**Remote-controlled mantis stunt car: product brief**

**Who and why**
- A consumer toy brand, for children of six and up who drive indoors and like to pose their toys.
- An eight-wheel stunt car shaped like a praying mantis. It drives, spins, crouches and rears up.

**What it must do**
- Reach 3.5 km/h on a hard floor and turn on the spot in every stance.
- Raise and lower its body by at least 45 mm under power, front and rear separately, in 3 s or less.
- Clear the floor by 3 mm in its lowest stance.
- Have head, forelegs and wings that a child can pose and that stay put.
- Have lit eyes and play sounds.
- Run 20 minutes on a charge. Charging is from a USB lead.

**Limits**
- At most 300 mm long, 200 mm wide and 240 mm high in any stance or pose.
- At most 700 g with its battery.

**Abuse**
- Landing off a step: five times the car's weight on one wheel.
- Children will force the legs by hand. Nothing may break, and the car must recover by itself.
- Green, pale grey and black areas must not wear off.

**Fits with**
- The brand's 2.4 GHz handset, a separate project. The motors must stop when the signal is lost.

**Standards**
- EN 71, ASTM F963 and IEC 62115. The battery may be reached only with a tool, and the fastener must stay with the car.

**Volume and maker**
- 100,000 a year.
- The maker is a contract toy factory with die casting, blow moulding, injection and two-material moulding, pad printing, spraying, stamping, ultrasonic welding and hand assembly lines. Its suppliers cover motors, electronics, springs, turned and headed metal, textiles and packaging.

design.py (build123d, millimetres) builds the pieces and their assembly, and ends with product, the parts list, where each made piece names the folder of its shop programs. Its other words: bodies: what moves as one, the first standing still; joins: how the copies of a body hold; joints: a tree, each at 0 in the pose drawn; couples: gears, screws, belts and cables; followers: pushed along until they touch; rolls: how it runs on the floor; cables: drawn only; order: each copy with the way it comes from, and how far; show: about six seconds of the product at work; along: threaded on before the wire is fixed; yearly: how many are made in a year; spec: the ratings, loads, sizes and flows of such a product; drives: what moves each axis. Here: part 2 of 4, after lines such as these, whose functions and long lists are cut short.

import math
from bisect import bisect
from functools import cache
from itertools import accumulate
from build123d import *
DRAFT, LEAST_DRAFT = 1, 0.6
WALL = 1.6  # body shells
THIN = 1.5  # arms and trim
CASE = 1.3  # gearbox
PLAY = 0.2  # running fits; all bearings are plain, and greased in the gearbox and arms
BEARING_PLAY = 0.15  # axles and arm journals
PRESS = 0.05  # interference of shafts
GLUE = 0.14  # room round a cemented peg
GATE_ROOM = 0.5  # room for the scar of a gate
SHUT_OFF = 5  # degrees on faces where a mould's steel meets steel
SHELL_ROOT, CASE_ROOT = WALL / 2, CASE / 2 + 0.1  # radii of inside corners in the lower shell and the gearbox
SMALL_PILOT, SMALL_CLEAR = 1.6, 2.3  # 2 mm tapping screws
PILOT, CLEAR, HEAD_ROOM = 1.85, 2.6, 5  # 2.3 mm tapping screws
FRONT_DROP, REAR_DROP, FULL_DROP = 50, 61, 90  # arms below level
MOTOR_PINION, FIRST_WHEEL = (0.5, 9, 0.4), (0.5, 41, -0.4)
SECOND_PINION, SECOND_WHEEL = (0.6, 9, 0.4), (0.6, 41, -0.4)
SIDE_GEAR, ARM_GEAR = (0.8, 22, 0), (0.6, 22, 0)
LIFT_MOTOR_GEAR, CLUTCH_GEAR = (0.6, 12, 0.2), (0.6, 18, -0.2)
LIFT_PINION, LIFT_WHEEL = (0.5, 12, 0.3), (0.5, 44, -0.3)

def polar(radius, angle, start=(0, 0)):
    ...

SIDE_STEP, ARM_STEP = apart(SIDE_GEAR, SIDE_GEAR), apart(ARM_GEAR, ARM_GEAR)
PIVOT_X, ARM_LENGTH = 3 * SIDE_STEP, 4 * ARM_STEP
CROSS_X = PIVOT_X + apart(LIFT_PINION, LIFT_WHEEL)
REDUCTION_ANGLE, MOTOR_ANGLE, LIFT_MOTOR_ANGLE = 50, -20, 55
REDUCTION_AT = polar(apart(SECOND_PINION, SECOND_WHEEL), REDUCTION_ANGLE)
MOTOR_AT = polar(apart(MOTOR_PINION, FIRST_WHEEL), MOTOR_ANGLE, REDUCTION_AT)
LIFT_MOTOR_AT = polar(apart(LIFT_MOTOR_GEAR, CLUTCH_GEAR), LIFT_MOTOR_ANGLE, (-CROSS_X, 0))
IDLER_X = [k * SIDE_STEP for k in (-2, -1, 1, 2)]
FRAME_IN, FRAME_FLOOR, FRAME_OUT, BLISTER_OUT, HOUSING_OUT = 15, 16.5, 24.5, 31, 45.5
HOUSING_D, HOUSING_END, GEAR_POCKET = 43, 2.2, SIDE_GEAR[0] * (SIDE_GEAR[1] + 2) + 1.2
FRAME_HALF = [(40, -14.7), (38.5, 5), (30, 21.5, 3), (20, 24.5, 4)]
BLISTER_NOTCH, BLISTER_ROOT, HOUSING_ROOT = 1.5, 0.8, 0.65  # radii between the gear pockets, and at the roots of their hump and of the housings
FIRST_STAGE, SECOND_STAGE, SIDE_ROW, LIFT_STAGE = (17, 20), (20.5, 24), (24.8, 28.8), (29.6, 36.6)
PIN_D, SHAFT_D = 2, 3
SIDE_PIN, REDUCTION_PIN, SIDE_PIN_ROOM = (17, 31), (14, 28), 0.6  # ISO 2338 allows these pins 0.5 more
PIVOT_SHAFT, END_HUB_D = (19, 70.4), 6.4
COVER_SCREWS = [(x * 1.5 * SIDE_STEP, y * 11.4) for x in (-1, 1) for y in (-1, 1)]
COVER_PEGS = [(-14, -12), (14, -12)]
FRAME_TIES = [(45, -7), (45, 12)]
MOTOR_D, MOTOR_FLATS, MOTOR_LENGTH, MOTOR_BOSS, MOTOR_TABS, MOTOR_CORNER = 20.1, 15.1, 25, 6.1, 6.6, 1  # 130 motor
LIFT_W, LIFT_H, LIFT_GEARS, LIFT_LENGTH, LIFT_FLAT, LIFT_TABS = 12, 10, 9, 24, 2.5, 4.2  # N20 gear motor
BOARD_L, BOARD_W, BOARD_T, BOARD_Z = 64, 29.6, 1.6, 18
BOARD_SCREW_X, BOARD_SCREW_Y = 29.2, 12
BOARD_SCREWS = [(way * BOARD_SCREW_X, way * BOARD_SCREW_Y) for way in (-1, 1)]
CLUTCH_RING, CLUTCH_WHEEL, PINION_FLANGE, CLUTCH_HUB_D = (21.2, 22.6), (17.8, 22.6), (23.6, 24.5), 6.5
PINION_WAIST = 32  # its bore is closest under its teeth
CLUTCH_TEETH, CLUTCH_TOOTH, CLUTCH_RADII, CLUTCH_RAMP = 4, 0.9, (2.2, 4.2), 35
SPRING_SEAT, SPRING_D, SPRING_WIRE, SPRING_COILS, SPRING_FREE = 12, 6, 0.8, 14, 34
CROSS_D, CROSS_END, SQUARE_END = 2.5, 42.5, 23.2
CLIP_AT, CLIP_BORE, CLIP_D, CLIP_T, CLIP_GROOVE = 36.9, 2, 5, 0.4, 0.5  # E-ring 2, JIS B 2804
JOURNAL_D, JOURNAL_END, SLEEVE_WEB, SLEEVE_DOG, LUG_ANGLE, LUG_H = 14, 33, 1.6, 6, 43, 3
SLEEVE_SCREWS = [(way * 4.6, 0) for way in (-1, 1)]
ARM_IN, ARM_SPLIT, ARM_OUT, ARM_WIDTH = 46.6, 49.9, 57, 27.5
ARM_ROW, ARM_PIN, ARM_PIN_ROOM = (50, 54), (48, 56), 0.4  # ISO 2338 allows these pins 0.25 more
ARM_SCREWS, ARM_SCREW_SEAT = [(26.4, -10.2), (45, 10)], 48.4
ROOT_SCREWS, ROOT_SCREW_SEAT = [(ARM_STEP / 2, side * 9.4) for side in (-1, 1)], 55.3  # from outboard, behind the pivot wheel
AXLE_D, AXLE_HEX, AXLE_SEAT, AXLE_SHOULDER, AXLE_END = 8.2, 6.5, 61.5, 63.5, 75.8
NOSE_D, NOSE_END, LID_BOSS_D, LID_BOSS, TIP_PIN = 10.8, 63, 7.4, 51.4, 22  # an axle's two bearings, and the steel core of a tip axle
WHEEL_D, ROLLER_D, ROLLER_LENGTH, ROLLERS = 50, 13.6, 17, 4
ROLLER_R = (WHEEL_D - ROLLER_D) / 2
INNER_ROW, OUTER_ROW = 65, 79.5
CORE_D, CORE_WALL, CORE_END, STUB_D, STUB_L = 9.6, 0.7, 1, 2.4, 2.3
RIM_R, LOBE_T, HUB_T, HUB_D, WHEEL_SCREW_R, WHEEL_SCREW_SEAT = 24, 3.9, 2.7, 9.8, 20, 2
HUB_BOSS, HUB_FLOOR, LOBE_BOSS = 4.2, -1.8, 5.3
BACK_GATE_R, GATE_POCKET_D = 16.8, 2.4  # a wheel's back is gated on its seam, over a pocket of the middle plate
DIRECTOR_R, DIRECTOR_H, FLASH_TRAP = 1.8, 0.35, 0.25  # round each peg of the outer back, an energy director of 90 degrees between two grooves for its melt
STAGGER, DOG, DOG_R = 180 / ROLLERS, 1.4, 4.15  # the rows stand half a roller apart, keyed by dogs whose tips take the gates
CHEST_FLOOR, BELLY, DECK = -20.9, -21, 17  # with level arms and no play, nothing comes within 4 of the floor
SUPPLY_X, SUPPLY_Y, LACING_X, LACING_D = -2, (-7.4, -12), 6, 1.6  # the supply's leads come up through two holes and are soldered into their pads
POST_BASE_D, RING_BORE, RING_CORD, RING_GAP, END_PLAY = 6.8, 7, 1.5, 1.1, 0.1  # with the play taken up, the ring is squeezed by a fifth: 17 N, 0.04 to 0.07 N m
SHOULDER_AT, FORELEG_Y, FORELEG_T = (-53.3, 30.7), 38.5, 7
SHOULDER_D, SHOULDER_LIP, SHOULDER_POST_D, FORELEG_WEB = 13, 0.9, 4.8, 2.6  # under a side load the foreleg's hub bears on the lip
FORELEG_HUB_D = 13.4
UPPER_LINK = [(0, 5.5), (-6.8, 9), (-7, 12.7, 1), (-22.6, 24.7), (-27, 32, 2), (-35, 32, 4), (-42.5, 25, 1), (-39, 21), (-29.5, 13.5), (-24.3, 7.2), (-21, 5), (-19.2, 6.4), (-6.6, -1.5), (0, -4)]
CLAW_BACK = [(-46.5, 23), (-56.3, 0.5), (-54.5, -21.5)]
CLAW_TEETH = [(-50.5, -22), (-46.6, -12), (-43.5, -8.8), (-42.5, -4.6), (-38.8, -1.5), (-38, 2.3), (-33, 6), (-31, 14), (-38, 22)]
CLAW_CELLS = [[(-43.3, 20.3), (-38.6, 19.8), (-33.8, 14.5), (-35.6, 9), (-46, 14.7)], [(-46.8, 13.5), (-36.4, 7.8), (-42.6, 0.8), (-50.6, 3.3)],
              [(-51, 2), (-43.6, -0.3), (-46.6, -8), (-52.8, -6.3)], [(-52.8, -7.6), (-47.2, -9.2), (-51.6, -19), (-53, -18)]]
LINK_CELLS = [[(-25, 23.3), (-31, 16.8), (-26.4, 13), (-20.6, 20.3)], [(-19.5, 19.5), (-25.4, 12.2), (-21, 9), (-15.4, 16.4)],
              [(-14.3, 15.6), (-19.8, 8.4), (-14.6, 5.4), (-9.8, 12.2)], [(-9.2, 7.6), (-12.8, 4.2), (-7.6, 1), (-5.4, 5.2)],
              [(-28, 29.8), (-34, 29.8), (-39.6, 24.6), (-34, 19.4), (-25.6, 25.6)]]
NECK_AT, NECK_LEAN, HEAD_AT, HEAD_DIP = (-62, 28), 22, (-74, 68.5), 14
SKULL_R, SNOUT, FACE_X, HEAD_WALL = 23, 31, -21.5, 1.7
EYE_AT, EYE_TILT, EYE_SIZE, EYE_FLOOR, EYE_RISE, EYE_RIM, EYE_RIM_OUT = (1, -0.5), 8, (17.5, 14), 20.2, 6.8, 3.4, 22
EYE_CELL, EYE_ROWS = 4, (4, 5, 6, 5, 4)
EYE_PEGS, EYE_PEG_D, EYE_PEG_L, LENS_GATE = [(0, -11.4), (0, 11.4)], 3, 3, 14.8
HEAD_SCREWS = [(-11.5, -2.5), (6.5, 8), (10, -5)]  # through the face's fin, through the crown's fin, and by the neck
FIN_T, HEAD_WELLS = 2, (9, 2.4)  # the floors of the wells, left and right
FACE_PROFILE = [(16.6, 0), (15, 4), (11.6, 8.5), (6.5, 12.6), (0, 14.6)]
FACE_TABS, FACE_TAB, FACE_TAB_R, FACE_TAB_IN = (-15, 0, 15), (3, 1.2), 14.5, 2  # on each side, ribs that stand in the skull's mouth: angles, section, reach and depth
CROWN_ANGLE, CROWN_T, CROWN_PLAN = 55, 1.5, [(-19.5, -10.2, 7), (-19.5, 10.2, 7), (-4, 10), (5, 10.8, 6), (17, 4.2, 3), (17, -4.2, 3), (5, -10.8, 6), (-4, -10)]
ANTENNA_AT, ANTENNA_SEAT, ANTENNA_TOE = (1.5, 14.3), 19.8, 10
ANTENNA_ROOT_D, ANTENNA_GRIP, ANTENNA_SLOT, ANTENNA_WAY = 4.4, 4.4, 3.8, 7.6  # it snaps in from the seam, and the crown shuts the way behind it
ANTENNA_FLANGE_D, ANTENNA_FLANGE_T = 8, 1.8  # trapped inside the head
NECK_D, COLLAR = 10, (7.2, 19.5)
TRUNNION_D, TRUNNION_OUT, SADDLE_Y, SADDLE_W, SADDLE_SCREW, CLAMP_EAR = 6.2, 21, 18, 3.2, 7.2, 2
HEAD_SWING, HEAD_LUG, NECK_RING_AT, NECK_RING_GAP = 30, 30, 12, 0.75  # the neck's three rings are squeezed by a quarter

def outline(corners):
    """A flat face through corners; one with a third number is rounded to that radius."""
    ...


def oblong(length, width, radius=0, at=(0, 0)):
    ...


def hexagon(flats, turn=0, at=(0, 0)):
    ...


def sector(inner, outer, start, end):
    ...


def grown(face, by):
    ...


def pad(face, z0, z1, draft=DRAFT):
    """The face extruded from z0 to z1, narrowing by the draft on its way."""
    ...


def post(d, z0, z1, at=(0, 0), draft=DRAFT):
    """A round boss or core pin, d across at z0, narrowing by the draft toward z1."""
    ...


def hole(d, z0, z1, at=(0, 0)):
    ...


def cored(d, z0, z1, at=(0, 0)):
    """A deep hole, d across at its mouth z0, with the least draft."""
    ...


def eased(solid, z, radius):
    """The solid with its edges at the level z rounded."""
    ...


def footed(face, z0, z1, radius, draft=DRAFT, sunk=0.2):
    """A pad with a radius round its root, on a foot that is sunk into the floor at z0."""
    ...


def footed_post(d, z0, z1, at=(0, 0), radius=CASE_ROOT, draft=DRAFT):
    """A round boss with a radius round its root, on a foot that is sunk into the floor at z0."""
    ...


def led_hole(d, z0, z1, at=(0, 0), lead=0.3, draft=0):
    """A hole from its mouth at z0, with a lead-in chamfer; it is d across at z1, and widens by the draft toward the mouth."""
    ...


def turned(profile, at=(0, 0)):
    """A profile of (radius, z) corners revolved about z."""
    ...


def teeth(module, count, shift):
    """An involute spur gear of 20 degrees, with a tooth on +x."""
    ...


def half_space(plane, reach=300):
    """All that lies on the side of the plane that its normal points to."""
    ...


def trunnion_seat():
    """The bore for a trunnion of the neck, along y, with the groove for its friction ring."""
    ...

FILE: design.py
def make_foreleg():
    half = FORELEG_T / 2
    claw = Face(Wire([Edge.make_three_point_arc(*CLAW_BACK), *Wire.make_polygon([CLAW_BACK[-1], *CLAW_TEETH, CLAW_BACK[0]], close=False).edges()]))
    with BuildPart() as leg:  # ribbed alike on both faces, so that one piece serves left and right
        add(pad(claw, 0, half, 0))
        draft(leg.faces().sort_by(Axis.Z)[1:-1], Plane.XY, DRAFT)
        fillet(leg.faces().sort_by(Axis.Z)[-1].edges().sort_by(SortBy.LENGTH)[-1], 2.4)
        add([pad(outline(UPPER_LINK), 0, half - 0.6, 0), turned([(0, 0), (FORELEG_HUB_D / 2, 0), (FORELEG_HUB_D / 2 - 0.1, half, 0.6), (0, half)])])
        add([pad(outline(cell), half, half - 2.4, 4) for cell in CLAW_CELLS + LINK_CELLS], mode=Mode.SUBTRACT)
        add([hole(SHOULDER_POST_D + PLAY, 0, half), post(POST_BASE_D + PLAY, half, FORELEG_WEB / 2)], mode=Mode.SUBTRACT)
        mirror(about=Plane.XY)
    return leg.part


# Head

def skull(wall=0):
    """A ball that is drawn out forward into the snout."""
    r, snout = SKULL_R - wall, SNOUT - wall
    face = Face(Wire([Edge.make_circle(r, start_angle=0, end_angle=90), Edge.make_ellipse(snout, r, start_angle=90, end_angle=180), Edge.make_line((-snout, 0), (r, 0))]))
    return Rot(-90, 0, 0) * Solid.revolve(face, 360, Axis.X)


EYE = Pos(*EYE_AT) * Rot(0, 0, EYE_TILT)
NECK_IN_HEAD = (Pos(*HEAD_AT) * Rot(0, 0, HEAD_DIP)).inverse() * Pos(*NECK_AT) * Rot(0, 0, NECK_LEAN)


def oval(more, z0, z1):
    """The eye's outline grown by more, from z0 narrowing to z1."""
    rings = [Wire(Edge.make_ellipse(*(size + more - less for size in EYE_SIZE), Plane.XY.offset(z))) for z, less in ((z0, 0), (z1, abs(z1 - z0) * math.tan(math.radians(DRAFT))))]
    return EYE * Solid.make_loft(rings, True)


def on_neck(profile):
    """A profile of (radius, height over the trunnions) revolved about the neck."""
    return NECK_IN_HEAD * Rot(-90, 0, 0) * Rot(0, 0, 90) * turned(profile)


def face_cut():
    return half_space(Plane((FACE_X, 0, 0), z_dir=(-1, 0, 0.012)))


def fin_slot():
    return Rot(0, 0, CROWN_ANGLE) * pad(oblong(12, 8.8, at=(SKULL_R - 2, crown_screw()[1])), -1, FIN_T / 2 + 0.1, SHUT_OFF)


def crown_screw():
    """The crown's screw, along and across the way that the crown faces."""
    spot = (Rot(0, 0, -CROWN_ANGLE) * Pos(*HEAD_SCREWS[1])).position
    return spot.X, spot.Y


def head_wells():
    return [post(8, EYE_FLOOR - 0.5, FIN_T / 2 if k < 2 else 0, at, 0.7) for k, at in enumerate(HEAD_SCREWS)]


@cache
def head_room(wall=HEAD_WALL):
    """The room inside a half of the head, above the collar's upper bearing."""
    top = COLLAR[1]
    with BuildPart() as room:
        add([skull(wall), oval(EYE_RIM - wall + 0.3, -1, EYE_FLOOR)])
        add([half_space(Plane.XY.offset(EYE_FLOOR - THIN * wall / HEAD_WALL)), on_neck([(0, 0), (14, 0), (14, top + 1), (0, top + 0.8)])], mode=Mode.SUBTRACT)
    return room.part


def antenna_seat(d, y0, y1):
    return Location(Plane((ANTENNA_AT[0], 0, ANTENNA_AT[1]), z_dir=(0, 1, 0))) * hole(d, y0, y1)


def antenna_way(width, y0, y1):
    """A slot from the seam to the antenna's place, where it ends round."""
    x, z = ANTENNA_AT
    r = width / 2
    return Plane.XZ * pad(Face(Wire([Edge.make_three_point_arc((x + r, z), (x, z + r), (x - r, z)), *Wire.make_polygon([(x - r, z), (x - r, 0), (x + r, 0), (x + r, z)], close=False).edges()])), -y0, -y1, 0)


def antenna_keyhole(top):
    """The way for the antenna's collar, up to top, and under it the slot and seat of its root."""
    low = ANTENNA_SEAT - ANTENNA_GRIP - 0.5
    return [antenna_way(ANTENNA_WAY, ANTENNA_SEAT, top), antenna_way(ANTENNA_SLOT, low, ANTENNA_SEAT), antenna_seat(ANTENNA_ROOT_D, low, ANTENNA_SEAT)]


def flange_room(more=0):
    (x, z), high = ANTENNA_AT, ANTENNA_FLANGE_T + 2 * PLAY
    shape = oblong(ANTENNA_FLANGE_D + 0.6 + 2 * more, high + 2 * more, at=(x, ANTENNA_SEAT - ANTENNA_GRIP + PLAY - high / 2))
    return pad(shape, 0, z + ANTENNA_FLANGE_D / 2 + PLAY + more, LEAST_DRAFT)


def antenna_shelf():
    """Inside the skull, the shelf that the antenna's flange lies under; outside, the boss for its collar."""
    (x, z), low = ANTENNA_AT, ANTENNA_SEAT - ANTENNA_GRIP
    shelf = pad(oblong(ANTENNA_WAY + 2.2, 10, at=(x, low + 5)), z + 4, 7, LEAST_DRAFT) & skull(HEAD_WALL / 2)
    return [shelf, antenna_way(ANTENNA_WAY - PLAY, low, ANTENNA_SEAT) & half_space(Plane.XY.offset(z - 5))]


@cache
def head_half():
    (low, top), bore, squeeze = COLLAR, (NECK_D + PLAY) / 2, NECK_D / 2 + NECK_RING_GAP
    rim = oval(EYE_RIM + 0.3, -1, EYE_RIM_OUT)
    with BuildPart() as half:
        add([skull(), rim.fillet(1.8, rim.edges().group_by(Axis.Z)[-1]), on_neck([(0, low + 0.2), (7.4, low), (12, top + 5), (0, top + 5)])])
        add([head_room(), on_neck([(0, 0), (bore, 0), (bore, top + 3), (0, top + 3)]),
             on_neck([(0, low + 1.7), (6.4, low + 1.9), (6.5, low + 3.8), (squeeze, low + 3.9), (squeeze, NECK_RING_AT + 0.9), (7.3, NECK_RING_AT + 1), (8.8, top - 0.9), (0, top - 0.7)])], mode=Mode.SUBTRACT)
        add([half_space(Plane.XY.reverse()), face_cut(), oval(0.4, EYE_FLOOR + 5, EYE_FLOOR), fin_slot()], mode=Mode.SUBTRACT)
        add(NECK_IN_HEAD * head_stop(4, NECK_D / 2 + 2.3, HEAD_SWING + HEAD_LUG, top - 2, top + 2), mode=Mode.SUBTRACT)
        add([*head_wells(), *antenna_shelf(), *(EYE * post(EYE_PEG_D + 2.2, EYE_FLOOR - 1, EYE_FLOOR - EYE_PEG_L, at) for at in EYE_PEGS)])
        add([*antenna_keyhole(SKULL_R + 1), flange_room()], mode=Mode.SUBTRACT)
        add([EYE * hole(3, EYE_FLOOR - THIN - 1, EYE_FLOOR), *(EYE * led_hole(EYE_PEG_D, EYE_FLOOR, EYE_FLOOR - EYE_PEG_L, at, 0.2) for at in EYE_PEGS)], mode=Mode.SUBTRACT)
        add([EYE * hole(2, EYE_FLOOR - GATE_ROOM, EYE_FLOOR, (way * LENS_GATE, 0)) for way in (-1, 1)], mode=Mode.SUBTRACT)
    return half.part


def make_left_head():
    with BuildPart() as head:
        add(head_half())
        add([post(5, EYE_FLOOR + 1, HEAD_WELLS[0], at, 0.7) for at in HEAD_SCREWS] + [cored(PILOT, 0, 10, at) for at in HEAD_SCREWS], mode=Mode.SUBTRACT)
    return head.part


def make_right_head():
    with BuildPart() as head:
        add(head_half().mirror(Plane.XY))
        add([post(5.2, -EYE_FLOOR - 1, -HEAD_WELLS[1], at, 0.7) for at in HEAD_SCREWS] + [hole(CLEAR, 0, -10, at) for at in HEAD_SCREWS], mode=Mode.SUBTRACT)
    return head.part


def eye_dome(wall=0):
    """The cap of a spheroid over the eye's outline, standing on z = 0."""
    long, wide = EYE_SIZE
    r = (wide**2 + EYE_RISE**2) / (2 * EYE_RISE)
    arc = Edge.make_ellipse(r * long / wide - wall, r - wall, start_angle=0, end_angle=180)
    whole = Solid.revolve(Face(Wire([arc, Edge.make_line(arc @ 1, arc @ 0)])), 180, Axis.X)
    return Pos(0, 0, EYE_RISE - r) * whole & half_space(Plane.XY, 50)


def eye_cells(flats, top):
    return [pad(hexagon(flats, 30, ((k - (count - 1) / 2) * EYE_CELL, (row - 2) * EYE_CELL * math.sqrt(3) / 2)), 0, top, 0) for row, count in enumerate(EYE_ROWS) for k in range(count)]


def make_eye():
    with BuildPart() as eye:
        add(eye_dome())
        add([eye_dome(1.2), *eye_cells(EYE_CELL - 0.9, 10)], mode=Mode.SUBTRACT)
        add([hole(EYE_PEG_D - GLUE, -EYE_PEG_L, 3, at) & (eye_dome(0.5) + half_space(Plane.XY.reverse(), 50)) for at in EYE_PEGS])
    return eye.part


def make_eye_lens():
    with BuildPart() as studs:
        add(eye_cells(EYE_CELL - 1.1, 10))
        add(eye_dome(0.05), mode=Mode.INTERSECT)
    with BuildPart() as lens:
        add(eye_dome(1.3))
        add(pad(oblong(40, 2 * EYE_PEGS[1][1] - EYE_PEG_D - PLAY), 0, 10, 0), mode=Mode.INTERSECT)
        add(studs.part)
        add(eye_dome(2.4), mode=Mode.SUBTRACT)
    return lens.part


def face_body(wall=0):
    """The snout with its two jaws, on z = 0; y is up."""
    points = [(max(r - wall * (1 - z / 18), 0) * bool(r), z - wall * z / FACE_PROFILE[-1][1]) for r, z in FACE_PROFILE]
    curve = Edge.make_spline(points, [(-0.35, 1), (-1, 0)])
    snout = Solid.revolve(Plane.XZ * Face(Wire([curve, *Wire.make_polygon([points[-1], (0, 0), points[0]], close=False).edges()])), 360, Axis.Z)
    arc = Edge.make_ellipse(6 - wall, 13.6 - wall, start_angle=0, end_angle=90)
    jaw = Solid.revolve(Plane.XZ * Face(Wire([arc, *Wire.make_polygon([arc @ 1, (0, 0), arc @ 0], close=False).edges()])), 360, Axis.Z)
    return snout.fuse(*(Pos(way * 8.2, -5.2) * jaw for way in (-1, 1)))


def fin_eye(screw, at, reach=5):
    """The hole for a screw of the head in a fin that lies in the plane x = 0."""
    return Plane.YZ * hole(CLEAR, -FIN_T / 2 - 0.05, reach, (at, screw))


def face_screw():
    return FACE_X - HEAD_SCREWS[0][0], HEAD_SCREWS[0][1]


def face_tabs():
    """They centre the face in the skull's mouth, and take a push from the side off its fin."""
    tab = pad(oblong(*FACE_TAB, at=(FACE_TAB_R - FACE_TAB[0] / 2, 0)), FACE_PROFILE[2][1], -FACE_TAB_IN, LEAST_DRAFT)
    tab = tab.chamfer(0.6, None, [tab.edges().group_by(Axis.Z)[0].sort_by(Axis.X)[-1]])
    room = face_body(THIN / 2) + half_space(Plane.XY.reverse(), 50)
    return [Rot(0, 0, side + angle) * tab & room for side in (0, 180) for angle in FACE_TABS]


def make_face_piece():
    screw, at = face_screw()
    with BuildPart() as face:
        add(face_body())
        add(face_body(THIN), mode=Mode.SUBTRACT)
        add(pad(oblong(FIN_T - 0.05, 8, at=(0, at)), 15, screw - 3.4, 0.5) & (face_body(0.7) + half_space(Plane.XY.reverse(), 50)))
        add(face_tabs())
        add(fin_eye(screw, at), mode=Mode.SUBTRACT)
    return face.part


CROWN = Rot(0, 0, CROWN_ANGLE) * Location(Plane((0, 0, 0), x_dir=(0, 0, -1), z_dir=(1, 0, 0)))


def crown_skin(wall):
    return CROWN.inverse() * Rot(90, 0, 0) * skull(wall)


def make_crown():
    screw, at = crown_screw()
    with BuildPart() as crown:
        add(pad(outline([(y, -x, *r) for x, y, *r in CROWN_PLAN]), 5, 30, 0))
        add(crown_skin(-CROWN_T), mode=Mode.INTERSECT)
        add(crown_skin(-0.1), mode=Mode.SUBTRACT)
        add(pad(oblong(FIN_T + 0.1, 8, at=(0, at)), SKULL_R + 0.7, screw - 3.4, 0.5))
        add(fin_eye(screw, at), mode=Mode.SUBTRACT)
    return crown.part


def make_antenna():
    """It stands on y = 0 and bends toward +x."""
    r, rise, bend, angle, run = 2.2, 3.8, 10, 74, 5.5
    root, flange, foot = ANTENNA_ROOT_D / 2, ANTENNA_FLANGE_D / 2, -ANTENNA_GRIP - ANTENNA_FLANGE_T
    with BuildPart() as antenna:
        add(Rot(-90, 0, 0) * turned([(0, foot), (flange, foot + 0.1), (flange, -ANTENNA_GRIP - 0.05), (root, -ANTENNA_GRIP), (root, 0), (3.6, 0), (3.4, 2.6, 0.8), (2.8, 2.8), (2.7, rise - 0.6), (r, rise), (0, rise)]))
        add(Solid.revolve(Face(Wire.make_circle(r, Plane((0, rise, 0), z_dir=(0, 1, 0)))), angle, Axis((bend, rise, 0), (0, 0, -1))))
        add(Pos(*polar(bend, 180 - angle, (bend, rise))) * Rot(0, 0, -angle) * Rot(-90, 0, 0) * turned([(0, 0), (r, 0), (r - 0.3, run + 2, 1.8), (0, run + 2)]))
    return antenna.part


def neck_bore():
    """The way for the lamps' leads; it widens upward, and runs on past the stalk."""
    return Rot(-90, 0, 0) * post(7, COLLAR[1] + 12, -5, draft=0.5)


def head_stop(inner, outer, half_angle, low, top):
    """A sector behind the neck, which stands along y."""
    return Rot(-90, 0, 0) * pad(sector(inner, outer, -half_angle, half_angle), low, top, 0)


def make_neck():
    """Its stalk stands along y, and its trunnions lie along z."""
    low, top = COLLAR
    r, t, shoulder = NECK_D / 2, TRUNNION_D / 2, SADDLE_Y - 2.7
    with BuildPart() as neck:
        add(Rot(-90, 0, 0) * turned([(0, -4.6), (r, -4.5), (r, low + 2), (6.2, low + 2.1), (6.2, low + 3.5), (r, low + 3.6), (r, top + 1.5), (r - 0.5, top + 2), (0, top + 2)]))
        add(Rot(-90, 0, 0) * turned([(0, low - 1.7), (6.2, low - 1.6), (6.2, low - 0.2), (0, low - 0.1)]))
        add(head_stop(r - 1, r + 2, HEAD_LUG, top - 0.6, top + 0.8))
        half = [(t + 0.9, 0), (t + 0.7, shoulder), (t + 0.03, shoulder), (t - 0.03, TRUNNION_OUT - 0.4), (t - 0.4, TRUNNION_OUT), (0, TRUNNION_OUT)]
        add(turned(half + [(a, -b) for a, b in half[:0:-1]]))
        add([neck_bore(), *(post(3.6, way * TRUNNION_OUT, way * 5.5, draft=0.6) for way in (-1, 1))], mode=Mode.SUBTRACT)
    return neck.part


def make_neck_clamp():
    """A strap under a trunnion, whose axis is y; two screws seat it on the saddle, and so squeeze the ring."""
    with BuildPart() as clamp:
        add(pad(oblong(2 * SADDLE_SCREW + 4.8, 4.8, 2.2), 0, -CLAMP_EAR, 0))
        add(Plane.XZ * pad(sector(1, TRUNNION_D / 2 + NECK_RING_GAP + 1.1, 180, 360), -2.3, 2.3, 0))
        add([trunnion_seat(), *(hole(SMALL_CLEAR, -3, 1, (way * SADDLE_SCREW, 0)) for way in (-1, 1))], mode=Mode.SUBTRACT)
    return clamp.part


# Wheels

def stub_bearings(more=0):
    """Across each window, the seats of a roller's two stubs."""
    reach = ROLLER_LENGTH / 2 + CORE_END + PLAY + STUB_L + more
    return [Rot(0, 0, 360 * k / ROLLERS) * Plane.XZ.location * hole(STUB_D + 0.3 + more, -reach, reach, (ROLLER_R, 0)) for k in range(ROLLERS)]


def star(profile):
    """A wheel plate on z = 0: a turned disc less the rollers' windows and the half bearings of their stubs."""
    end, deepest, corner = ROLLER_LENGTH / 2 + CORE_END + PLAY, ROLLER_R - ROLLER_D / 2 - 0.35, ROLLER_R - CORE_D / 2 - 0.7
    window = Face(Wire([Edge.make_three_point_arc((corner, -end), (deepest, 0), (corner, end)), *Wire.make_polygon([(corner, end), (30, end), (30, -end), (corner, -end)], close=False).edges()]))
    cutters = [pad(window, 0, 2, 0), pad(grown(window, 0.6), 6, 1.3, math.degrees(math.atan(0.6 / 4.7)))]
    return turned(profile).cut(*stub_bearings(), *(Rot(0, 0, 360 * k / ROLLERS) * cutter for k in range(ROLLERS) for cutter in cutters))


LOBES = [Rot(0, 0, 360 * (k + 0.5) / ROLLERS) for k in range(ROLLERS)]


def plate_section(hub):
    """The section of a wheel plate whose middle is hub thick."""
    return [(0, 0), (RIM_R, 0), (RIM_R, LOBE_T, 2.4), (17.6, LOBE_T), (15.4, hub), (0, hub)]


def front_plate(hub):
    pocket = outline([(17.9, -1.8), (21.2, -5.6, 0.4), (22.4, 0), (21.2, 5.6, 0.4), (17.9, 1.8)])
    with BuildPart() as plate:
        add(star(plate_section(hub)))
        add([lobe * pad(pocket, LOBE_T + 0.1, LOBE_T - 1.4, 5) for lobe in LOBES], mode=Mode.SUBTRACT)
        add([lobe * turned([(0, 1.5), (2.05, 1.5), (1.95, LOBE_BOSS, 0.8), (0, LOBE_BOSS)], (WHEEL_SCREW_R, 0)) for lobe in LOBES])
        add([lobe * hole(SMALL_PILOT, 0, 4.5, (WHEEL_SCREW_R, 0)) for lobe in LOBES], mode=Mode.SUBTRACT)
    return plate.part


def dog(angle, z0, z1, notch=False):
    """A dog on the end of a hub, or the notch that takes it."""
    reach, half = (1.05, 17) if notch else (0.6, 14)
    return pad(sector(DOG_R - reach, DOG_R + reach, angle - half, angle + half), z0, z1, 0)


def make_wheel_face():
    foot, floor = INNER_ROW + HUB_BOSS - OUTER_ROW, AXLE_END + GATE_ROOM - OUTER_ROW  # the hub screw draws both rows against the axle's shoulder
    with BuildPart() as face:
        add(front_plate(HUB_T))
        add([Rot(0, 0, 45 * k + 22.5) * pad(outline([(5.6, 0), (10.4, -2.6), (10.4, 2.6)]), HUB_T, HUB_T - 1.5, 8) for k in range(8)], mode=Mode.SUBTRACT)
        add([lobe * pad(outline([(3.5, -0.7), (16.5, -1.5), (16.5, 1.5), (3.5, 0.7)]), HUB_T, HUB_T + 0.7, 20) for lobe in LOBES])
        add([turned([(0, HUB_T), (HUB_D / 2, HUB_T), (HUB_D / 2 - 0.2, HUB_BOSS, 0.6), (0, HUB_BOSS)]), post(HUB_D, 0, foot, draft=0.5), dog(90, foot, foot - DOG)])
        add([post(5.6, HUB_BOSS, HUB_FLOOR), hole(SMALL_CLEAR, floor, 0), pad(hexagon(AXLE_HEX + 0.2), foot, floor, 0.5), dog(-90, foot, foot + DOG + GATE_ROOM, notch=True)], mode=Mode.SUBTRACT)
    return face.part


def make_wheel_middle():
    foot = AXLE_SHOULDER - INNER_ROW
    with BuildPart() as middle:
        add(front_plate(THIN))
        add([post(HUB_D, THIN, HUB_BOSS), post(HUB_D, 0, foot, draft=0.5), dog(STAGGER - 90, HUB_BOSS, HUB_BOSS + DOG)])
        add([pad(hexagon(AXLE_HEX + 0.25, STAGGER), z, 0, 0.5) for z in (foot, HUB_BOSS)] + [dog(STAGGER + 90, HUB_BOSS, HUB_BOSS - DOG - GATE_ROOM, notch=True)], mode=Mode.SUBTRACT)
        add([lobe * post(GATE_POCKET_D, 0, GATE_ROOM + PLAY, (BACK_GATE_R, 0)) for lobe in LOBES], mode=Mode.SUBTRACT)  # in each lobe, as the back goes on any way round
    return middle.part


def back_plate(well_floor):
    with BuildPart() as plate:
        add(star(plate_section(THIN)))
        add([lobe * post(4.2, LOBE_T + 0.1, well_floor, (WHEEL_SCREW_R, 0)) for lobe in LOBES] + [led_hole(HUB_D + 0.1, 0, HUB_T)], mode=Mode.SUBTRACT)
    return plate.part


def make_wheel_back():
    with BuildPart() as back:
        add(back_plate(WHEEL_SCREW_SEAT))
        add([lobe * hole(SMALL_CLEAR, 0, LOBE_T, (WHEEL_SCREW_R, 0)) for lobe in LOBES], mode=Mode.SUBTRACT)
    return back.part


def make_outer_back():
    """The back of the outer row: four pegs locate it, and it is welded by ultrasound."""
    with BuildPart() as back:
        add(back_plate(THIN))
        add([lobe * turned([(0, 0), (0.75, 0), (0.75, -1.7), (0.5, -2), (0, -2)], (WHEEL_SCREW_R, 0)) for lobe in LOBES])
    return back.part


def outer_back_blank():
    """The outer back as moulded. The horn bears in its wells, over the energy directors; their melt fills the flash traps, so that the seam shuts."""
    rings = lambda r, z: [lobe * turned([(r - z, 0), (r, z), (r + z, 0)], (WHEEL_SCREW_R, 0)) for lobe in LOBES]
    with BuildPart() as blank:
        add(make_outer_back())
        add(rings(DIRECTOR_R, -DIRECTOR_H))
        for way in (-1, 1):
            add(rings(DIRECTOR_R + way * (DIRECTOR_H + FLASH_TRAP), FLASH_TRAP), mode=Mode.SUBTRACT)
    return blank.part


def core_barrel():
    """The core's outside: it narrows both ways from a bead that keys the tyre."""
    r, a = CORE_D / 2, ROLLER_LENGTH / 2 + CORE_END
    half = [(r + 0.4, 0), (r + 0.39, 0.5), (r, 1), (r - 0.1, a), (0, a)]
    return turned(half + [(x, -z) for x, z in half[:0:-1]])


def make_roller_core():
    r, a = CORE_D / 2 - CORE_WALL - 0.1, ROLLER_LENGTH / 2 + CORE_END
    with BuildPart() as core:
        add(core_barrel())
        for way in (-1, 1):  # pockets between two ribs, and the stub
            add(turned([(STUB_D / 2, way * a), (r, way * a), (r - 0.1, way * 0.5), (STUB_D / 2 + 0.1, way * 0.5)]), mode=Mode.SUBTRACT)
            add([pad(oblong(2 * r + 0.6, CORE_WALL + 0.1), 0, way * (a - 0.5), 0.5), post(STUB_D, way * a, way * (a + STUB_L), draft=0)])
    return core.part


def make_roller_tyre():
    a = ROLLER_LENGTH / 2
    end = math.sqrt((WHEEL_D / 2) ** 2 - a**2) - ROLLER_R  # the barrel follows the wheel's circle
    with BuildPart() as tyre:
        with BuildSketch(Plane.XZ):
            with BuildLine():
                ThreePointArc((end, -a), (ROLLER_D / 2, 0), (end, a))
                Polyline((end, a), (0, a), (0, -a), (end, -a))
            make_face()
        revolve(axis=Axis.Z)
        add(core_barrel(), mode=Mode.SUBTRACT)
        with PolarLocations(ROLLER_D / 2 + 0.15, 10, 18):
            Cylinder(0.6, ROLLER_LENGTH, mode=Mode.SUBTRACT)
    return tyre.part


# Arms

ARM_PINS, ARM_AXLES = [(k * ARM_STEP, 0) for k in (1, 2, 3)], [(0, 0), (ARM_LENGTH, 0)]


def narrowed(d, length):
    """What is left of a journal's diameter after that length of half a degree of draft."""
    return d - 2 * length * math.tan(math.radians(0.5))


def arm_block(z0, z1, wall=0):
    """One half of the arm from its seam at z0 to its face at z1; with wall, the room inside it."""
    r = ARM_WIDTH / 2 - wall
    face = Face(Wire([Edge.make_three_point_arc((0, r), (-r, 0), (0, -r)), Edge.make_line((0, -r), (ARM_LENGTH, -r)),
                      Edge.make_three_point_arc((ARM_LENGTH, -r), (ARM_LENGTH + r, 0), (ARM_LENGTH, r)), Edge.make_line((ARM_LENGTH, r), (0, r))]))
    block = pad(face, z0, z1 - math.copysign(wall, z1 - z0))
    return block.fillet(2.2 - wall, block.edges().group_by(Axis.Z)[-(z1 > z0)])


def make_arm_case():
    floor, boss = ARM_OUT - THIN, ARM_ROW[1] + PLAY
    r, bore = NOSE_D / 2, narrowed(AXLE_D, NOSE_END - ARM_ROW[1]) + BEARING_PLAY
    nose = [(0, boss), (r + 0.1, boss), (r + 0.1, ARM_OUT - 0.5), (r + 1.2, ARM_OUT - 0.5), (r + 1.2, ARM_OUT), (r, ARM_OUT + 1.2), (r - 0.1, NOSE_END), (0, NOSE_END)]
    with BuildPart() as case:
        add(arm_block(ARM_SPLIT, ARM_OUT))
        add(arm_block(ARM_SPLIT, ARM_OUT, THIN), mode=Mode.SUBTRACT)
        add([post(4.6, floor, boss, at) for at in ARM_PINS] + [turned(nose, at) for at in ARM_AXLES])
        add([post(4.6, floor + 0.5, ARM_SPLIT, at) for at in ARM_SCREWS] + [post(6.2, floor + 0.5, ARM_ROW[1], at) for at in ROOT_SCREWS])
        add([led_hole(PIN_D + 0.05, boss, ARM_PIN[1], at) for at in ARM_PINS] + [led_hole(bore, boss, NOSE_END, at, draft=LEAST_DRAFT) for at in ARM_AXLES], mode=Mode.SUBTRACT)
        add([hole(SMALL_PILOT, ARM_SPLIT, floor, at) for at in ARM_SCREWS], mode=Mode.SUBTRACT)
        add([hole(SMALL_CLEAR, ARM_ROW[1], ARM_OUT, at) for at in ROOT_SCREWS] + [hole(4, ROOT_SCREW_SEAT, ARM_OUT, at) for at in ROOT_SCREWS], mode=Mode.SUBTRACT)
    return case.part


def dog_pockets(play=0):
    """The two hollows of an arm's journal; with play, the sleeve's dogs that stand in them."""
    return [sector(2.9 + play, JOURNAL_D / 2 - 1.4 - play, turn - 62 + 13 * play, turn + 62 - 13 * play) for turn in (90, -90)]

def make_arm_lid():
    floor, boss, pin_floor = ARM_IN + THIN, ARM_ROW[0] - PLAY, ARM_PIN[0] - ARM_PIN_ROOM
    r, collar = JOURNAL_D / 2, HOUSING_OUT + PLAY
    end = narrowed(JOURNAL_D, collar - JOURNAL_END) / 2
    with BuildPart() as lid:
        add(arm_block(ARM_SPLIT, ARM_IN))
        add(arm_block(ARM_SPLIT, ARM_IN, THIN), mode=Mode.SUBTRACT)
        add([post(4.6, floor, boss, at) for at in ARM_PINS] + [post(LID_BOSS_D, floor, LID_BOSS, at) for at in ARM_AXLES])
        add([post(6, floor - 0.5, ARM_SPLIT, at) for at in ARM_SCREWS] + [post(4.6, floor - 0.5, ARM_ROW[1], at) for at in ROOT_SCREWS])
        for way in (-1, 1):  # lips inside the case's wall
            add(pad(oblong(9, 1, at=(ARM_LENGTH / 2 + (way < 0) * 16, way * (ARM_WIDTH / 2 - THIN - 0.6))), floor - 0.5, ARM_SPLIT + 1, 0))
        add(turned([(0, ARM_IN), (r + 1.6, ARM_IN), (r + 1.6, collar), (r, collar), (end, JOURNAL_END + 0.4), (end - 0.4, JOURNAL_END), (0, JOURNAL_END)]))
        add([pad(pocket, JOURNAL_END, collar, LEAST_DRAFT) for pocket in dog_pockets()] + [cored(SMALL_PILOT, JOURNAL_END, collar - 2, at) for at in SLEEVE_SCREWS], mode=Mode.SUBTRACT)
        add([led_hole(SHAFT_D + 0.4, z, floor, draft=LEAST_DRAFT) for z in (JOURNAL_END, LID_BOSS)], mode=Mode.SUBTRACT)
        add([led_hole(PIN_D + 0.05, boss, pin_floor, at) for at in ARM_PINS] + [led_hole(SHAFT_D + 0.1, LID_BOSS, pin_floor, ARM_AXLES[1], draft=LEAST_DRAFT)], mode=Mode.SUBTRACT)
        add([hole(SMALL_CLEAR, ARM_IN, ARM_SPLIT, at) for at in ARM_SCREWS] + [hole(4, ARM_IN, ARM_SCREW_SEAT, at) for at in ARM_SCREWS], mode=Mode.SUBTRACT)
        add([cored(SMALL_PILOT + 0.05, ARM_ROW[1], floor, at) for at in ROOT_SCREWS], mode=Mode.SUBTRACT)
    return lid.part


# Gears

def gear(size, low, top, hub=0):
    """Teeth from low to top; with hub, the web between it and the rim is thinned from both faces."""
    module, count, shift = size
    wheel, rim = pad(teeth(*size), low, top, 0), module * (count / 2 - 1.25 + shift) - 1.4
    depth = (top - low - 1.6) / 2
    return wheel.cut(*(turned([(hub / 2, z), (rim, z), (rim - 0.2, z + way * depth), (hub / 2 + 0.2, z + way * depth)]) for z, way in ((low, 1), (top, -1)))) if hub else wheel


def make_motor_pinion():
    low, top = FIRST_STAGE[0] - 0.1, FIRST_STAGE[1] + 0.9
    with BuildPart() as pinion:
        add(gear(MOTOR_PINION, low, top))
        add(hole(PIN_D - PRESS, low, top), mode=Mode.SUBTRACT)  # pressed on the 130 motor's shaft
    return pinion.part


def make_reduction_gear():
    with BuildPart() as wheel:
        add([gear(FIRST_WHEEL, *FIRST_STAGE, 8.4), gear(SECOND_PINION, FIRST_STAGE[1], FRAME_OUT - PLAY), post(4.6, FIRST_STAGE[0], FRAME_FLOOR + 0.1)])
        add(led_hole(PIN_D + 0.15, FRAME_FLOOR + 0.1, FRAME_OUT), mode=Mode.SUBTRACT)
    return wheel.part


def make_centre_gear():
    with BuildPart() as wheel:
        add([gear(SECOND_WHEEL, *SECOND_STAGE), gear(SIDE_GEAR, SECOND_STAGE[1], SIDE_ROW[1])])
        add([turned([(2.6, SECOND_STAGE[0]), (9.6, SECOND_STAGE[0]), (9.4, SECOND_STAGE[1] - 1.6), (2.7, SECOND_STAGE[1] - 1.6)]),
             turned([(2.6, SIDE_ROW[1]), (6.2, SIDE_ROW[1]), (6, SECOND_STAGE[1]), (2.8, SECOND_STAGE[1])])], mode=Mode.SUBTRACT)
        add(led_hole(PIN_D + 0.15, SECOND_STAGE[0], SIDE_ROW[1]), mode=Mode.SUBTRACT)
    return wheel.part


def make_side_idler():
    with BuildPart() as wheel:
        add(gear(SIDE_GEAR, *SIDE_ROW, 5.2))
        add(led_hole(PIN_D + 0.15, *SIDE_ROW), mode=Mode.SUBTRACT)
    return wheel.part


def make_end_gear():
    foot = PIVOT_SHAFT[0] - 1
    with BuildPart() as wheel:
        add([gear(SIDE_GEAR, *SIDE_ROW), post(END_HUB_D, SIDE_ROW[0], foot, draft=0.5)])
        add(turned([(END_HUB_D / 2, SIDE_ROW[1]), (6.3, SIDE_ROW[1]), (6.1, SIDE_ROW[0] + 1.8), (END_HUB_D / 2 + 0.1, SIDE_ROW[0] + 1.8)]), mode=Mode.SUBTRACT)
        add(led_hole(SHAFT_D - PRESS, SIDE_ROW[1], PIVOT_SHAFT[0]), mode=Mode.SUBTRACT)  # pressed on until the shaft bottoms
    return wheel.part


def make_arm_idler():
    with BuildPart() as wheel:
        add(gear(ARM_GEAR, *ARM_ROW, 4.8))
        add(led_hole(PIN_D + 0.15, *ARM_ROW), mode=Mode.SUBTRACT)
    return wheel.part


def make_axle_gear():
    """A steel shaft or pin is pressed to the floor of its bore, past the shoulder that the wheel stands on."""
    face = LID_BOSS + PLAY
    with BuildPart() as axle:
        add([gear(ARM_GEAR, *ARM_ROW), post(AXLE_D, ARM_ROW[1], AXLE_SHOULDER, draft=0.5), pad(hexagon(AXLE_HEX + 0.1), AXLE_SHOULDER, AXLE_END, 0.5)])
        add([post(LID_BOSS_D + 2 * PLAY, ARM_ROW[0], face), led_hole(SHAFT_D - PRESS, face, AXLE_SEAT, draft=LEAST_DRAFT), hole(SHAFT_D - PRESS, AXLE_SEAT, PIVOT_SHAFT[1]),
             led_hole(SMALL_PILOT - 0.05, AXLE_END, PIVOT_SHAFT[1], draft=LEAST_DRAFT)], mode=Mode.SUBTRACT)
    return axle.part


def make_pivot_sleeve():
    """A toothed cup round the cover's bearing. Two dogs key it to the arm's journal and two screws draw it on, so that it keeps the arm in the cover."""
    (low, top), rim, web = LIFT_STAGE, JOURNAL_D / 2 + 1.8, JOURNAL_END - SLEEVE_WEB
    with BuildPart() as sleeve:
        add(gear(LIFT_WHEEL, low, top))
        add([post(2 * rim, top, JOURNAL_END), post(2 * rim, low, web)], mode=Mode.SUBTRACT)
        add([pad(shape, JOURNAL_END, JOURNAL_END + SLEEVE_DOG, LEAST_DRAFT) for shape in dog_pockets(0.06)])
        add([pad(sector(rim, rim + 1.3, turn - LUG_ANGLE / 2, turn + LUG_ANGLE / 2), top, top + LUG_H, 0) for turn in (0, 180)])  # stop lugs
        add([hole(SHAFT_D + 0.6, web, JOURNAL_END), *(hole(SMALL_CLEAR, web, JOURNAL_END, at) for at in SLEEVE_SCREWS)], mode=Mode.SUBTRACT)
    return sleeve.part


def ratchet(z, way, turn):
    """Face teeth that stand on z; their ramps are flat enough to ride over each other, and their crests clear the other face."""
    step, (inner, outer) = 360 / CLUTCH_TEETH, CLUTCH_RADII
    run = math.degrees(CLUTCH_TOOTH / math.tan(math.radians(CLUTCH_RAMP)) / ((inner + outer) / 2))
    foot = step / 4 + run / 2 * (PINION_FLANGE[0] - CLUTCH_WHEEL[1]) / CLUTCH_TOOTH - 0.1
    foot, crest = (sector(inner + less, outer - less, -half, half).outer_wire() for half, less in ((foot, 0), (foot - run, 0.1)))
    tooth = Solid.make_loft([Pos(0, 0, z) * foot, Pos(0, 0, z + way * CLUTCH_TOOTH) * crest], True)
    return [Rot(0, 0, turn + step * k) * tooth for k in range(CLUTCH_TEETH)]


def make_lift_pinion():
    """It is loose on the cross shaft, between its clutch and a clip."""
    (low, top), start = PINION_FLANGE, LIFT_STAGE[0] - PLAY
    with BuildPart() as pinion:
        add([gear(LIFT_PINION, start, CLIP_AT), post(7.5, top, start), hole(2 * CLUTCH_RADII[1] + 0.1, low, top), *ratchet(low, -1, 0)])
        add([led_hole(CROSS_D + BEARING_PLAY, z, PINION_WAIST, lead=0.2, draft=LEAST_DRAFT) for z in (low, CLIP_AT)], mode=Mode.SUBTRACT)
    return pinion.part


def clutch_slider(disc):
    """A disc with face teeth, on a hub that slides on the cross shaft's square and turns in the frame; the spring bears on the hub's end."""
    top = CLUTCH_WHEEL[1]
    square = CROSS_D + 0.1 + 2 * (top - SPRING_SEAT) * math.tan(math.radians(LEAST_DRAFT))
    with BuildPart() as slider:
        add([disc, post(CLUTCH_HUB_D, top, SPRING_SEAT, draft=0.5), *ratchet(top, 1, 180 / CLUTCH_TEETH)])
        add([pad(oblong(square, square), top, SPRING_SEAT, LEAST_DRAFT), pad(oblong(CROSS_D + 0.8, CROSS_D + 0.8), SPRING_SEAT, SPRING_SEAT + 0.4, 45)], mode=Mode.SUBTRACT)
    return slider.part


def make_clutch_ring():
    return clutch_slider(hole(2 * CLUTCH_RADII[1] + 0.1, *CLUTCH_RING))


def make_clutch_gear():
    return clutch_slider(gear(CLUTCH_GEAR, *CLUTCH_WHEEL))


def make_clutch_spring():
    with BuildPart() as spring:
        add(hole(SPRING_D, 0, 2 * SPRING_SEAT))
        add(hole(SPRING_D - 2 * SPRING_WIRE, 0, SPRING_FREE), mode=Mode.SUBTRACT)
    return spring.part


def make_lift_motor_gear():
    low, top = CLUTCH_WHEEL[0] - CLUTCH_TOOTH, CLUTCH_WHEEL[1] + PLAY
    with BuildPart() as wheel:
        add(gear(LIFT_MOTOR_GEAR, low, top))
        add(hole(SHAFT_D - 0.03, low, top) - half_space(Plane.XZ.reverse().offset(LIFT_FLAT - SHAFT_D / 2), 50), mode=Mode.SUBTRACT)  # the N20's D shaft
    return wheel.part


def rod_profile(d, low, top):
    r = d / 2
    return [(0, low), (r - 0.3, low), (r, low + 0.5), (r, top - 0.5), (r - 0.3, top), (0, top)]


def make_pivot_shaft():
    with BuildPart() as shaft:
        add(turned(rod_profile(SHAFT_D, *PIVOT_SHAFT)))
    return shaft.part


def make_cross_shaft():
    """Square between the clutches, round under the pinions, and grooved for a clip behind each."""
    with BuildPart() as shaft:
        add([turned(rod_profile(CROSS_D, -CROSS_END, CROSS_END)), pad(oblong(CROSS_D, CROSS_D), -SQUARE_END, SQUARE_END, 0)])
        for way in (-1, 1):
            groove = way * CLIP_AT, way * (CLIP_AT + CLIP_GROOVE)
            add(hole(CLIP_D, *groove) - hole(CLIP_BORE, *groove), mode=Mode.SUBTRACT)
    return shaft.part


# Gearbox: two frames back to back, each with a cover that carries two pivot housings

PIVOTS = [(-PIVOT_X, 0), (PIVOT_X, 0)]
FRAME_PLAN = outline(FRAME_HALF + [(-x, *rest) for x, *rest in FRAME_HALF[::-1]])
LIFT_MOTOR = Pos(*LIFT_MOTOR_AT) * Rot(0, 0, LIFT_MOTOR_ANGLE - 90)


def flatted(d, flats, radius=0):
    """The section of a motor's can; with radius, its corners are rounded."""
    x, y = math.sqrt(d * d - flats * flats) / 2, flats / 2
    face = Face(Wire([Edge.make_three_point_arc((x, -y), (d / 2, 0), (x, y)), Edge.make_line((x, y), (-x, y)),
                      Edge.make_three_point_arc((-x, y), (-d / 2, 0), (-x, -y)), Edge.make_line((-x, -y), (x, -y))]))
    return face.fillet_2d(radius, face.vertices()) if radius else face


def board_pilot(top=BOARD_Z):
    return Pos(-BOARD_SCREW_X, 0, BOARD_SCREW_Y) * Rot(-90, 0, 0) * hole(SMALL_PILOT, BOARD_Z - 5, top)


def blended(faces, radius):
    """The outline of overlapping faces, with the notches between them rounded."""
    whole = faces[0].fuse(*faces[1:]).clean().face()
    notches = [v for v in whole.vertices() if sum(face.outer_wire().distance_to(v) < 0.001 for face in faces) > 1]
    return whole.fillet_2d(radius, notches)


def disc(d, at=(0, 0)):
    """A round face whose seam lies toward the car's middle."""
    return Pos(*at) * Rot(0, 0, 180 * (at[0] > 0)) * Face(Wire.make_circle(d / 2))


def tray(share=0):
    """The frame's outside, open at its seam; with share, the room at that share of its walls."""
    wall, floor = share * CASE, FRAME_IN + share * (FRAME_FLOOR - FRAME_IN)
    plan = blended([grown(FRAME_PLAN, -wall) if share else FRAME_PLAN, *(disc(HOUSING_D - 2 * wall, at) for at in PIVOTS)], CASE_ROOT + wall)
    return eased(pad(plan, FRAME_OUT, floor), floor, CASE_ROOT + CASE - wall)


def underside(way, wall=0):
    """What lies below the flat under the pivot housings, which leans for draft: way is -1 in the frame and 1 in the cover. With wall, the flat of the room inside."""
    return half_space(Plane((0, CHEST_FLOOR + wall, FRAME_OUT), z_dir=(0, -1, way * math.tan(math.radians(LEAST_DRAFT)))))


def make_gear_frame():
    boss = SIDE_ROW[0] - PLAY
    other = lambda at: (-at[0], at[1])  # where the other frame's motors end
    with BuildPart() as frame:
        add(tray() - underside(-1))
        # Cradles for this side's motors, and posts that hold the tails of the other side's
        can = eased(pad(flatted(MOTOR_D + 0.3, MOTOR_FLATS + 0.3, MOTOR_CORNER), FRAME_IN - 6, FRAME_IN), FRAME_IN, CASE_ROOT)
        add(Pos(*MOTOR_AT) * (footed(flatted(MOTOR_D + 2.8, MOTOR_FLATS + 2.8, MOTOR_CORNER + CASE), FRAME_IN, FRAME_IN - 6, CASE_ROOT, sunk=CASE) - can))
        pocket = [oblong(LIFT_W + 0.35, LIFT_H + 0.35), oblong(CLUTCH_HUB_D + 1, 6, at=(0, -LIFT_H / 2))]  # with a gap for the clutch's hub and spring
        add(LIFT_MOTOR * (footed(oblong(LIFT_W + 2.8, LIFT_H + 2.8, 1), FRAME_IN, FRAME_IN - 7, CASE_ROOT, sunk=CASE) - [pad(shape, FRAME_IN - 7, FRAME_IN) for shape in pocket]))
        for at, d, length in ((MOTOR_AT, MOTOR_BOSS, MOTOR_LENGTH), (LIFT_MOTOR_AT, 5, LIFT_LENGTH)):
            add(footed_post(d + 2.5, FRAME_IN, length - FRAME_IN + 0.05, other(at)) - eased(post(d + 0.25, length - FRAME_IN, FRAME_IN, other(at)), FRAME_IN, CASE_ROOT))
        # Ties to the other frame, and a boss and a ledge for the board
        add([footed_post(8, FRAME_IN, 0, at, draft=0.7) for at in FRAME_TIES] + [footed_post(7, FRAME_IN, 0, other(at), draft=0.7) for at in FRAME_TIES])
        add([pad(oblong(4.6, high, at=(way * BOARD_SCREW_X, BOARD_Z - high / 2)), FRAME_FLOOR, end, 0) for way, high, end in ((-1, 6, BOARD_SCREW_Y - 1.9), (1, 2.7, BOARD_SCREW_Y))])
        add([tray(1) - underside(-1, CASE), eased(post(13, FRAME_OUT, FRAME_FLOOR, (-CROSS_X, 0)), FRAME_FLOOR, CASE_ROOT)], mode=Mode.SUBTRACT)  # with room for the clutch gear
        # Bosses for pins, end gears, screws and pegs
        add([footed_post(4.8, FRAME_FLOOR, boss, (x, 0)) for x in IDLER_X] + [footed_post(4.2, FRAME_FLOOR, SECOND_STAGE[0] - PLAY), footed_post(4.6, FRAME_IN, REDUCTION_PIN[0] - 1.2, REDUCTION_AT)])
        add([footed_post(END_HUB_D + 3.2, FRAME_FLOOR, boss, at) for at in PIVOTS] + [footed_post(5.2, FRAME_FLOOR, FRAME_OUT, at) & tray(0.5) for at in COVER_SCREWS + COVER_PEGS])
        add(board_pilot(), mode=Mode.SUBTRACT)
        add([post(HEAD_ROOM + 0.2, FRAME_FLOOR + 1, WALL, at, 0.7) for at in FRAME_TIES] + [hole(CLEAR, 0, 3, at) for at in FRAME_TIES], mode=Mode.SUBTRACT)
        add([post(4.2, FRAME_FLOOR + 1, 8, other(at), 0.7) for at in FRAME_TIES] + [cored(PILOT, 0, 9, other(at)) for at in FRAME_TIES], mode=Mode.SUBTRACT)
        add([led_hole(PIN_D + 0.02, boss, SIDE_PIN[0], (x, 0), draft=LEAST_DRAFT) for x in IDLER_X] + [hole(PIN_D + 0.05, SIDE_PIN[0], FRAME_OUT), led_hole(PIN_D + 0.05, FRAME_FLOOR, REDUCTION_PIN[0], REDUCTION_AT)], mode=Mode.SUBTRACT)
        add([led_hole(END_HUB_D + 0.08, boss, FRAME_FLOOR, at, draft=LEAST_DRAFT) for at in PIVOTS], mode=Mode.SUBTRACT)
        add([led_hole(CLUTCH_HUB_D + 0.1, FRAME_FLOOR, FRAME_IN, (way * CROSS_X, 0)) for way in (-1, 1)], mode=Mode.SUBTRACT)  # hubs of the clutches
        add([hole(MOTOR_BOSS + 0.2, FRAME_IN, FRAME_FLOOR, MOTOR_AT), hole(4.2, FRAME_IN, FRAME_FLOOR, LIFT_MOTOR_AT)], mode=Mode.SUBTRACT)
        add([cored(PILOT, FRAME_OUT, FRAME_FLOOR, at) for at in COVER_SCREWS] + [led_hole(2.3, FRAME_OUT, FRAME_FLOOR + 2, at) for at in COVER_PEGS], mode=Mode.SUBTRACT)
    return frame.part


def blister(wall=0):
    """The cover's hump over the row of gears; with wall, the room at that depth inside it."""
    plan = blended([disc(GEAR_POCKET + 2 * (CASE - wall), (x, 0)) for x in sorted(IDLER_X + [0])], BLISTER_NOTCH + wall)
    return eased(pad(plan, FRAME_OUT, BLISTER_OUT - wall), BLISTER_OUT - wall, CASE_ROOT + CASE - wall)


def make_gear_cover():
    r, floor, boss = HOUSING_D / 2, HOUSING_OUT - HOUSING_END, SIDE_ROW[1] + PLAY
    row, bearing, shaft_boss = [(x, 0) for x in IDLER_X + [0]], JOURNAL_END + PLAY, CLIP_AT + CLIP_T + 0.3
    side_floor, reduction_floor, bore = SIDE_PIN[1] + SIDE_PIN_ROOM, REDUCTION_PIN[1] + SIDE_PIN_ROOM, narrowed(JOURNAL_D, HOUSING_OUT - JOURNAL_END) + BEARING_PLAY
    inner = [(x, 0) for x in (-SIDE_STEP, 0, SIDE_STEP)]  # the pins between the housings
    housings = lambda r: [turned([(0, FRAME_OUT), (r, FRAME_OUT), (r - 0.2, HOUSING_OUT, 2.5), (0, HOUSING_OUT)], at) for at in PIVOTS]
    with BuildPart() as cover:
        add([pad(oblong(4 * PIVOT_X, 2 * HOUSING_D), FRAME_OUT, FRAME_OUT + CASE, 0), blister()])
        fillet(cover.faces().filter_by(Plane.XY).sort_by(Axis.Z)[1].inner_wires().edges(), BLISTER_ROOT)
        add(housings(r - 0.03))  # their root radius runs out just inside the housings' skin
        fillet(cover.edges(Select.NEW), HOUSING_ROOT)
        add(pad(FRAME_PLAN, FRAME_OUT, HOUSING_OUT), mode=Mode.INTERSECT)
        add([housing - underside(1) for housing in housings(r)])
        add([footed_post(4.4, BLISTER_OUT, side_floor + 1, at, 0.5) for at in inner] + [footed_post(4.6, FRAME_OUT + CASE, reduction_floor + 1, REDUCTION_AT, 0.5)])
        add(Pos(*REDUCTION_AT) * Rot(0, 0, -REDUCTION_ANGLE) * pad(oblong(2, 3, at=(2.4, 0)), FRAME_OUT + CASE, reduction_floor))  # it ties that boss to the hump
        add(blister(CASE), mode=Mode.SUBTRACT)
        add([turned([(0, FRAME_OUT), (r - CASE, FRAME_OUT), (r - CASE - 0.2, floor, 1), (0, floor)], at) - underside(1, CASE) for at in PIVOTS], mode=Mode.SUBTRACT)
        add([footed_post(4.4, BLISTER_OUT - CASE, boss, at, 0.5) for at in inner] + [post(2.2, FRAME_OUT + 1, FRAME_OUT - 2.5, at, 0) for at in COVER_PEGS])
        for way in (-1, 1):
            x = way * PIVOT_X
            add([post(4.4, floor + 0.5, boss, (way * 2 * SIDE_STEP, 0), 0.5), pad(oblong(2.4, 2, at=(way * (2 * SIDE_STEP - 2), 0)), floor + 0.5, BLISTER_OUT - CASE, 0.5)])
            add([footed_post(JOURNAL_D + 2.9, floor, bearing, (x, 0)), footed_post(CROSS_D + 3, floor, shaft_boss, (way * CROSS_X, 0))])
            for angle in (LUG_ANGLE + 2, -FULL_DROP - LUG_ANGLE - 2):  # stops for the sleeve's lugs
                middle = 90 + way * (90 + angle)
                add(Pos(x, 0) * pad(sector(8, 10.3, middle - LUG_ANGLE / 2, middle + LUG_ANGLE / 2), floor, LIFT_STAGE[1] + 0.5, LEAST_DRAFT))
            add([led_hole(bore, HOUSING_OUT, bearing, (x, 0), draft=LEAST_DRAFT), led_hole(CROSS_D + 0.1, shaft_boss, HOUSING_OUT - CASE, (way * CROSS_X, 0), draft=LEAST_DRAFT)], mode=Mode.SUBTRACT)
        add([led_hole(PIN_D + 0.05, boss, side_floor, at) for at in row] + [led_hole(PIN_D + 0.05, FRAME_OUT, reduction_floor, REDUCTION_AT)], mode=Mode.SUBTRACT)
        add([hole(CLEAR, FRAME_OUT, FRAME_OUT + CASE, at) for at in COVER_SCREWS], mode=Mode.SUBTRACT)
        add(hole(4.6, FRAME_OUT, FRAME_OUT + GATE_ROOM - PLAY, REDUCTION_AT), mode=Mode.SUBTRACT)
    return cover.part


def make_board():
    with BuildPart() as board:
        add(pad(oblong(BOARD_L, BOARD_W, 1), 0, BOARD_T, 0))
        add([hole(SMALL_CLEAR, 0, BOARD_T, at) for at in BOARD_SCREWS] + [hole(LACING_D, 0, BOARD_T, (LACING_X, y)) for y in SUPPLY_Y], mode=Mode.SUBTRACT)
    return board.part


# Bought parts

def tapping_screw(d, length, head_d, head_h, flange=0):
    r = d / 2
    with BuildPart() as screw:
        add(turned([(0, -length), (0.1 * d, -length), (r, 0.8 * d - length), (r, 0), (head_d / 2, 0), (head_d / 2, head_h, 0.45 * head_h), (0, head_h)]))
        if flange:
            add(hole(flange, 0, 0.5))
        add([Rot(0, 0, turn) * pad(oblong(0.6 * head_d, 0.5), head_h, head_h - 0.8, 0) for turn in (0, 90)], mode=Mode.SUBTRACT)
    return screw.part


def make_small_screw():
    return tapping_screw(2, 6, 3.8, 1.6)


def make_screw():
    return tapping_screw(2.3, 8, 4.4, 1.9)


def make_flange_screw():
    return tapping_screw(2, 6, 3.8, 1.7, 5.8)


def make_shoulder_screw():
    return tapping_screw(2.6, 8, 4.9, 2.1, 6.6)


def make_door_screw():
    """Its thread cuts through the door's hole once; then its waist keeps it in the door."""
    with BuildPart() as screw:
        add(tapping_screw(2, 6, 3.8, 1.6))
        add(hole(3, 0, -WALL - 0.2) - hole(1.4, 0, -WALL - 0.2), mode=Mode.SUBTRACT)
    return screw.part


def dowel(length, d=PIN_D):
    r = d / 2
    with BuildPart() as pin:
        add(turned([(0, 0), (r - 0.2, 0), (r, 0.2), (r, length - 0.2), (r - 0.2, length), (0, length)]))
    return pin.part


def make_side_pin():
    return dowel(SIDE_PIN[1] - SIDE_PIN[0])


def make_arm_pin():
    return dowel(ARM_PIN[1] - ARM_PIN[0])


def make_tip_pin():
    return dowel(TIP_PIN, SHAFT_D)


def make_shaft_clip():
    """It opens toward +x."""
    with BuildPart() as clip:
        add(hole(CLIP_D, 0, CLIP_T))
        add([hole(CLIP_BORE, 0, CLIP_T), pad(outline([(0, -0.85), (0.8, -0.85), (2.6, -1.05), (2.6, 1.05), (0.8, 0.85), (0, 0.85)]), 0, CLIP_T, 0)], mode=Mode.SUBTRACT)
    return clip.part


def o_ring(bore, cord=1):
    with BuildPart() as ring:
        Torus((bore + cord) / 2, cord / 2)
    return ring.part


def make_friction_ring():
    return o_ring(RING_BORE, RING_CORD)


def make_neck_ring():
    return o_ring(NECK_D)


def make_trunnion_ring():
    return o_ring(6)
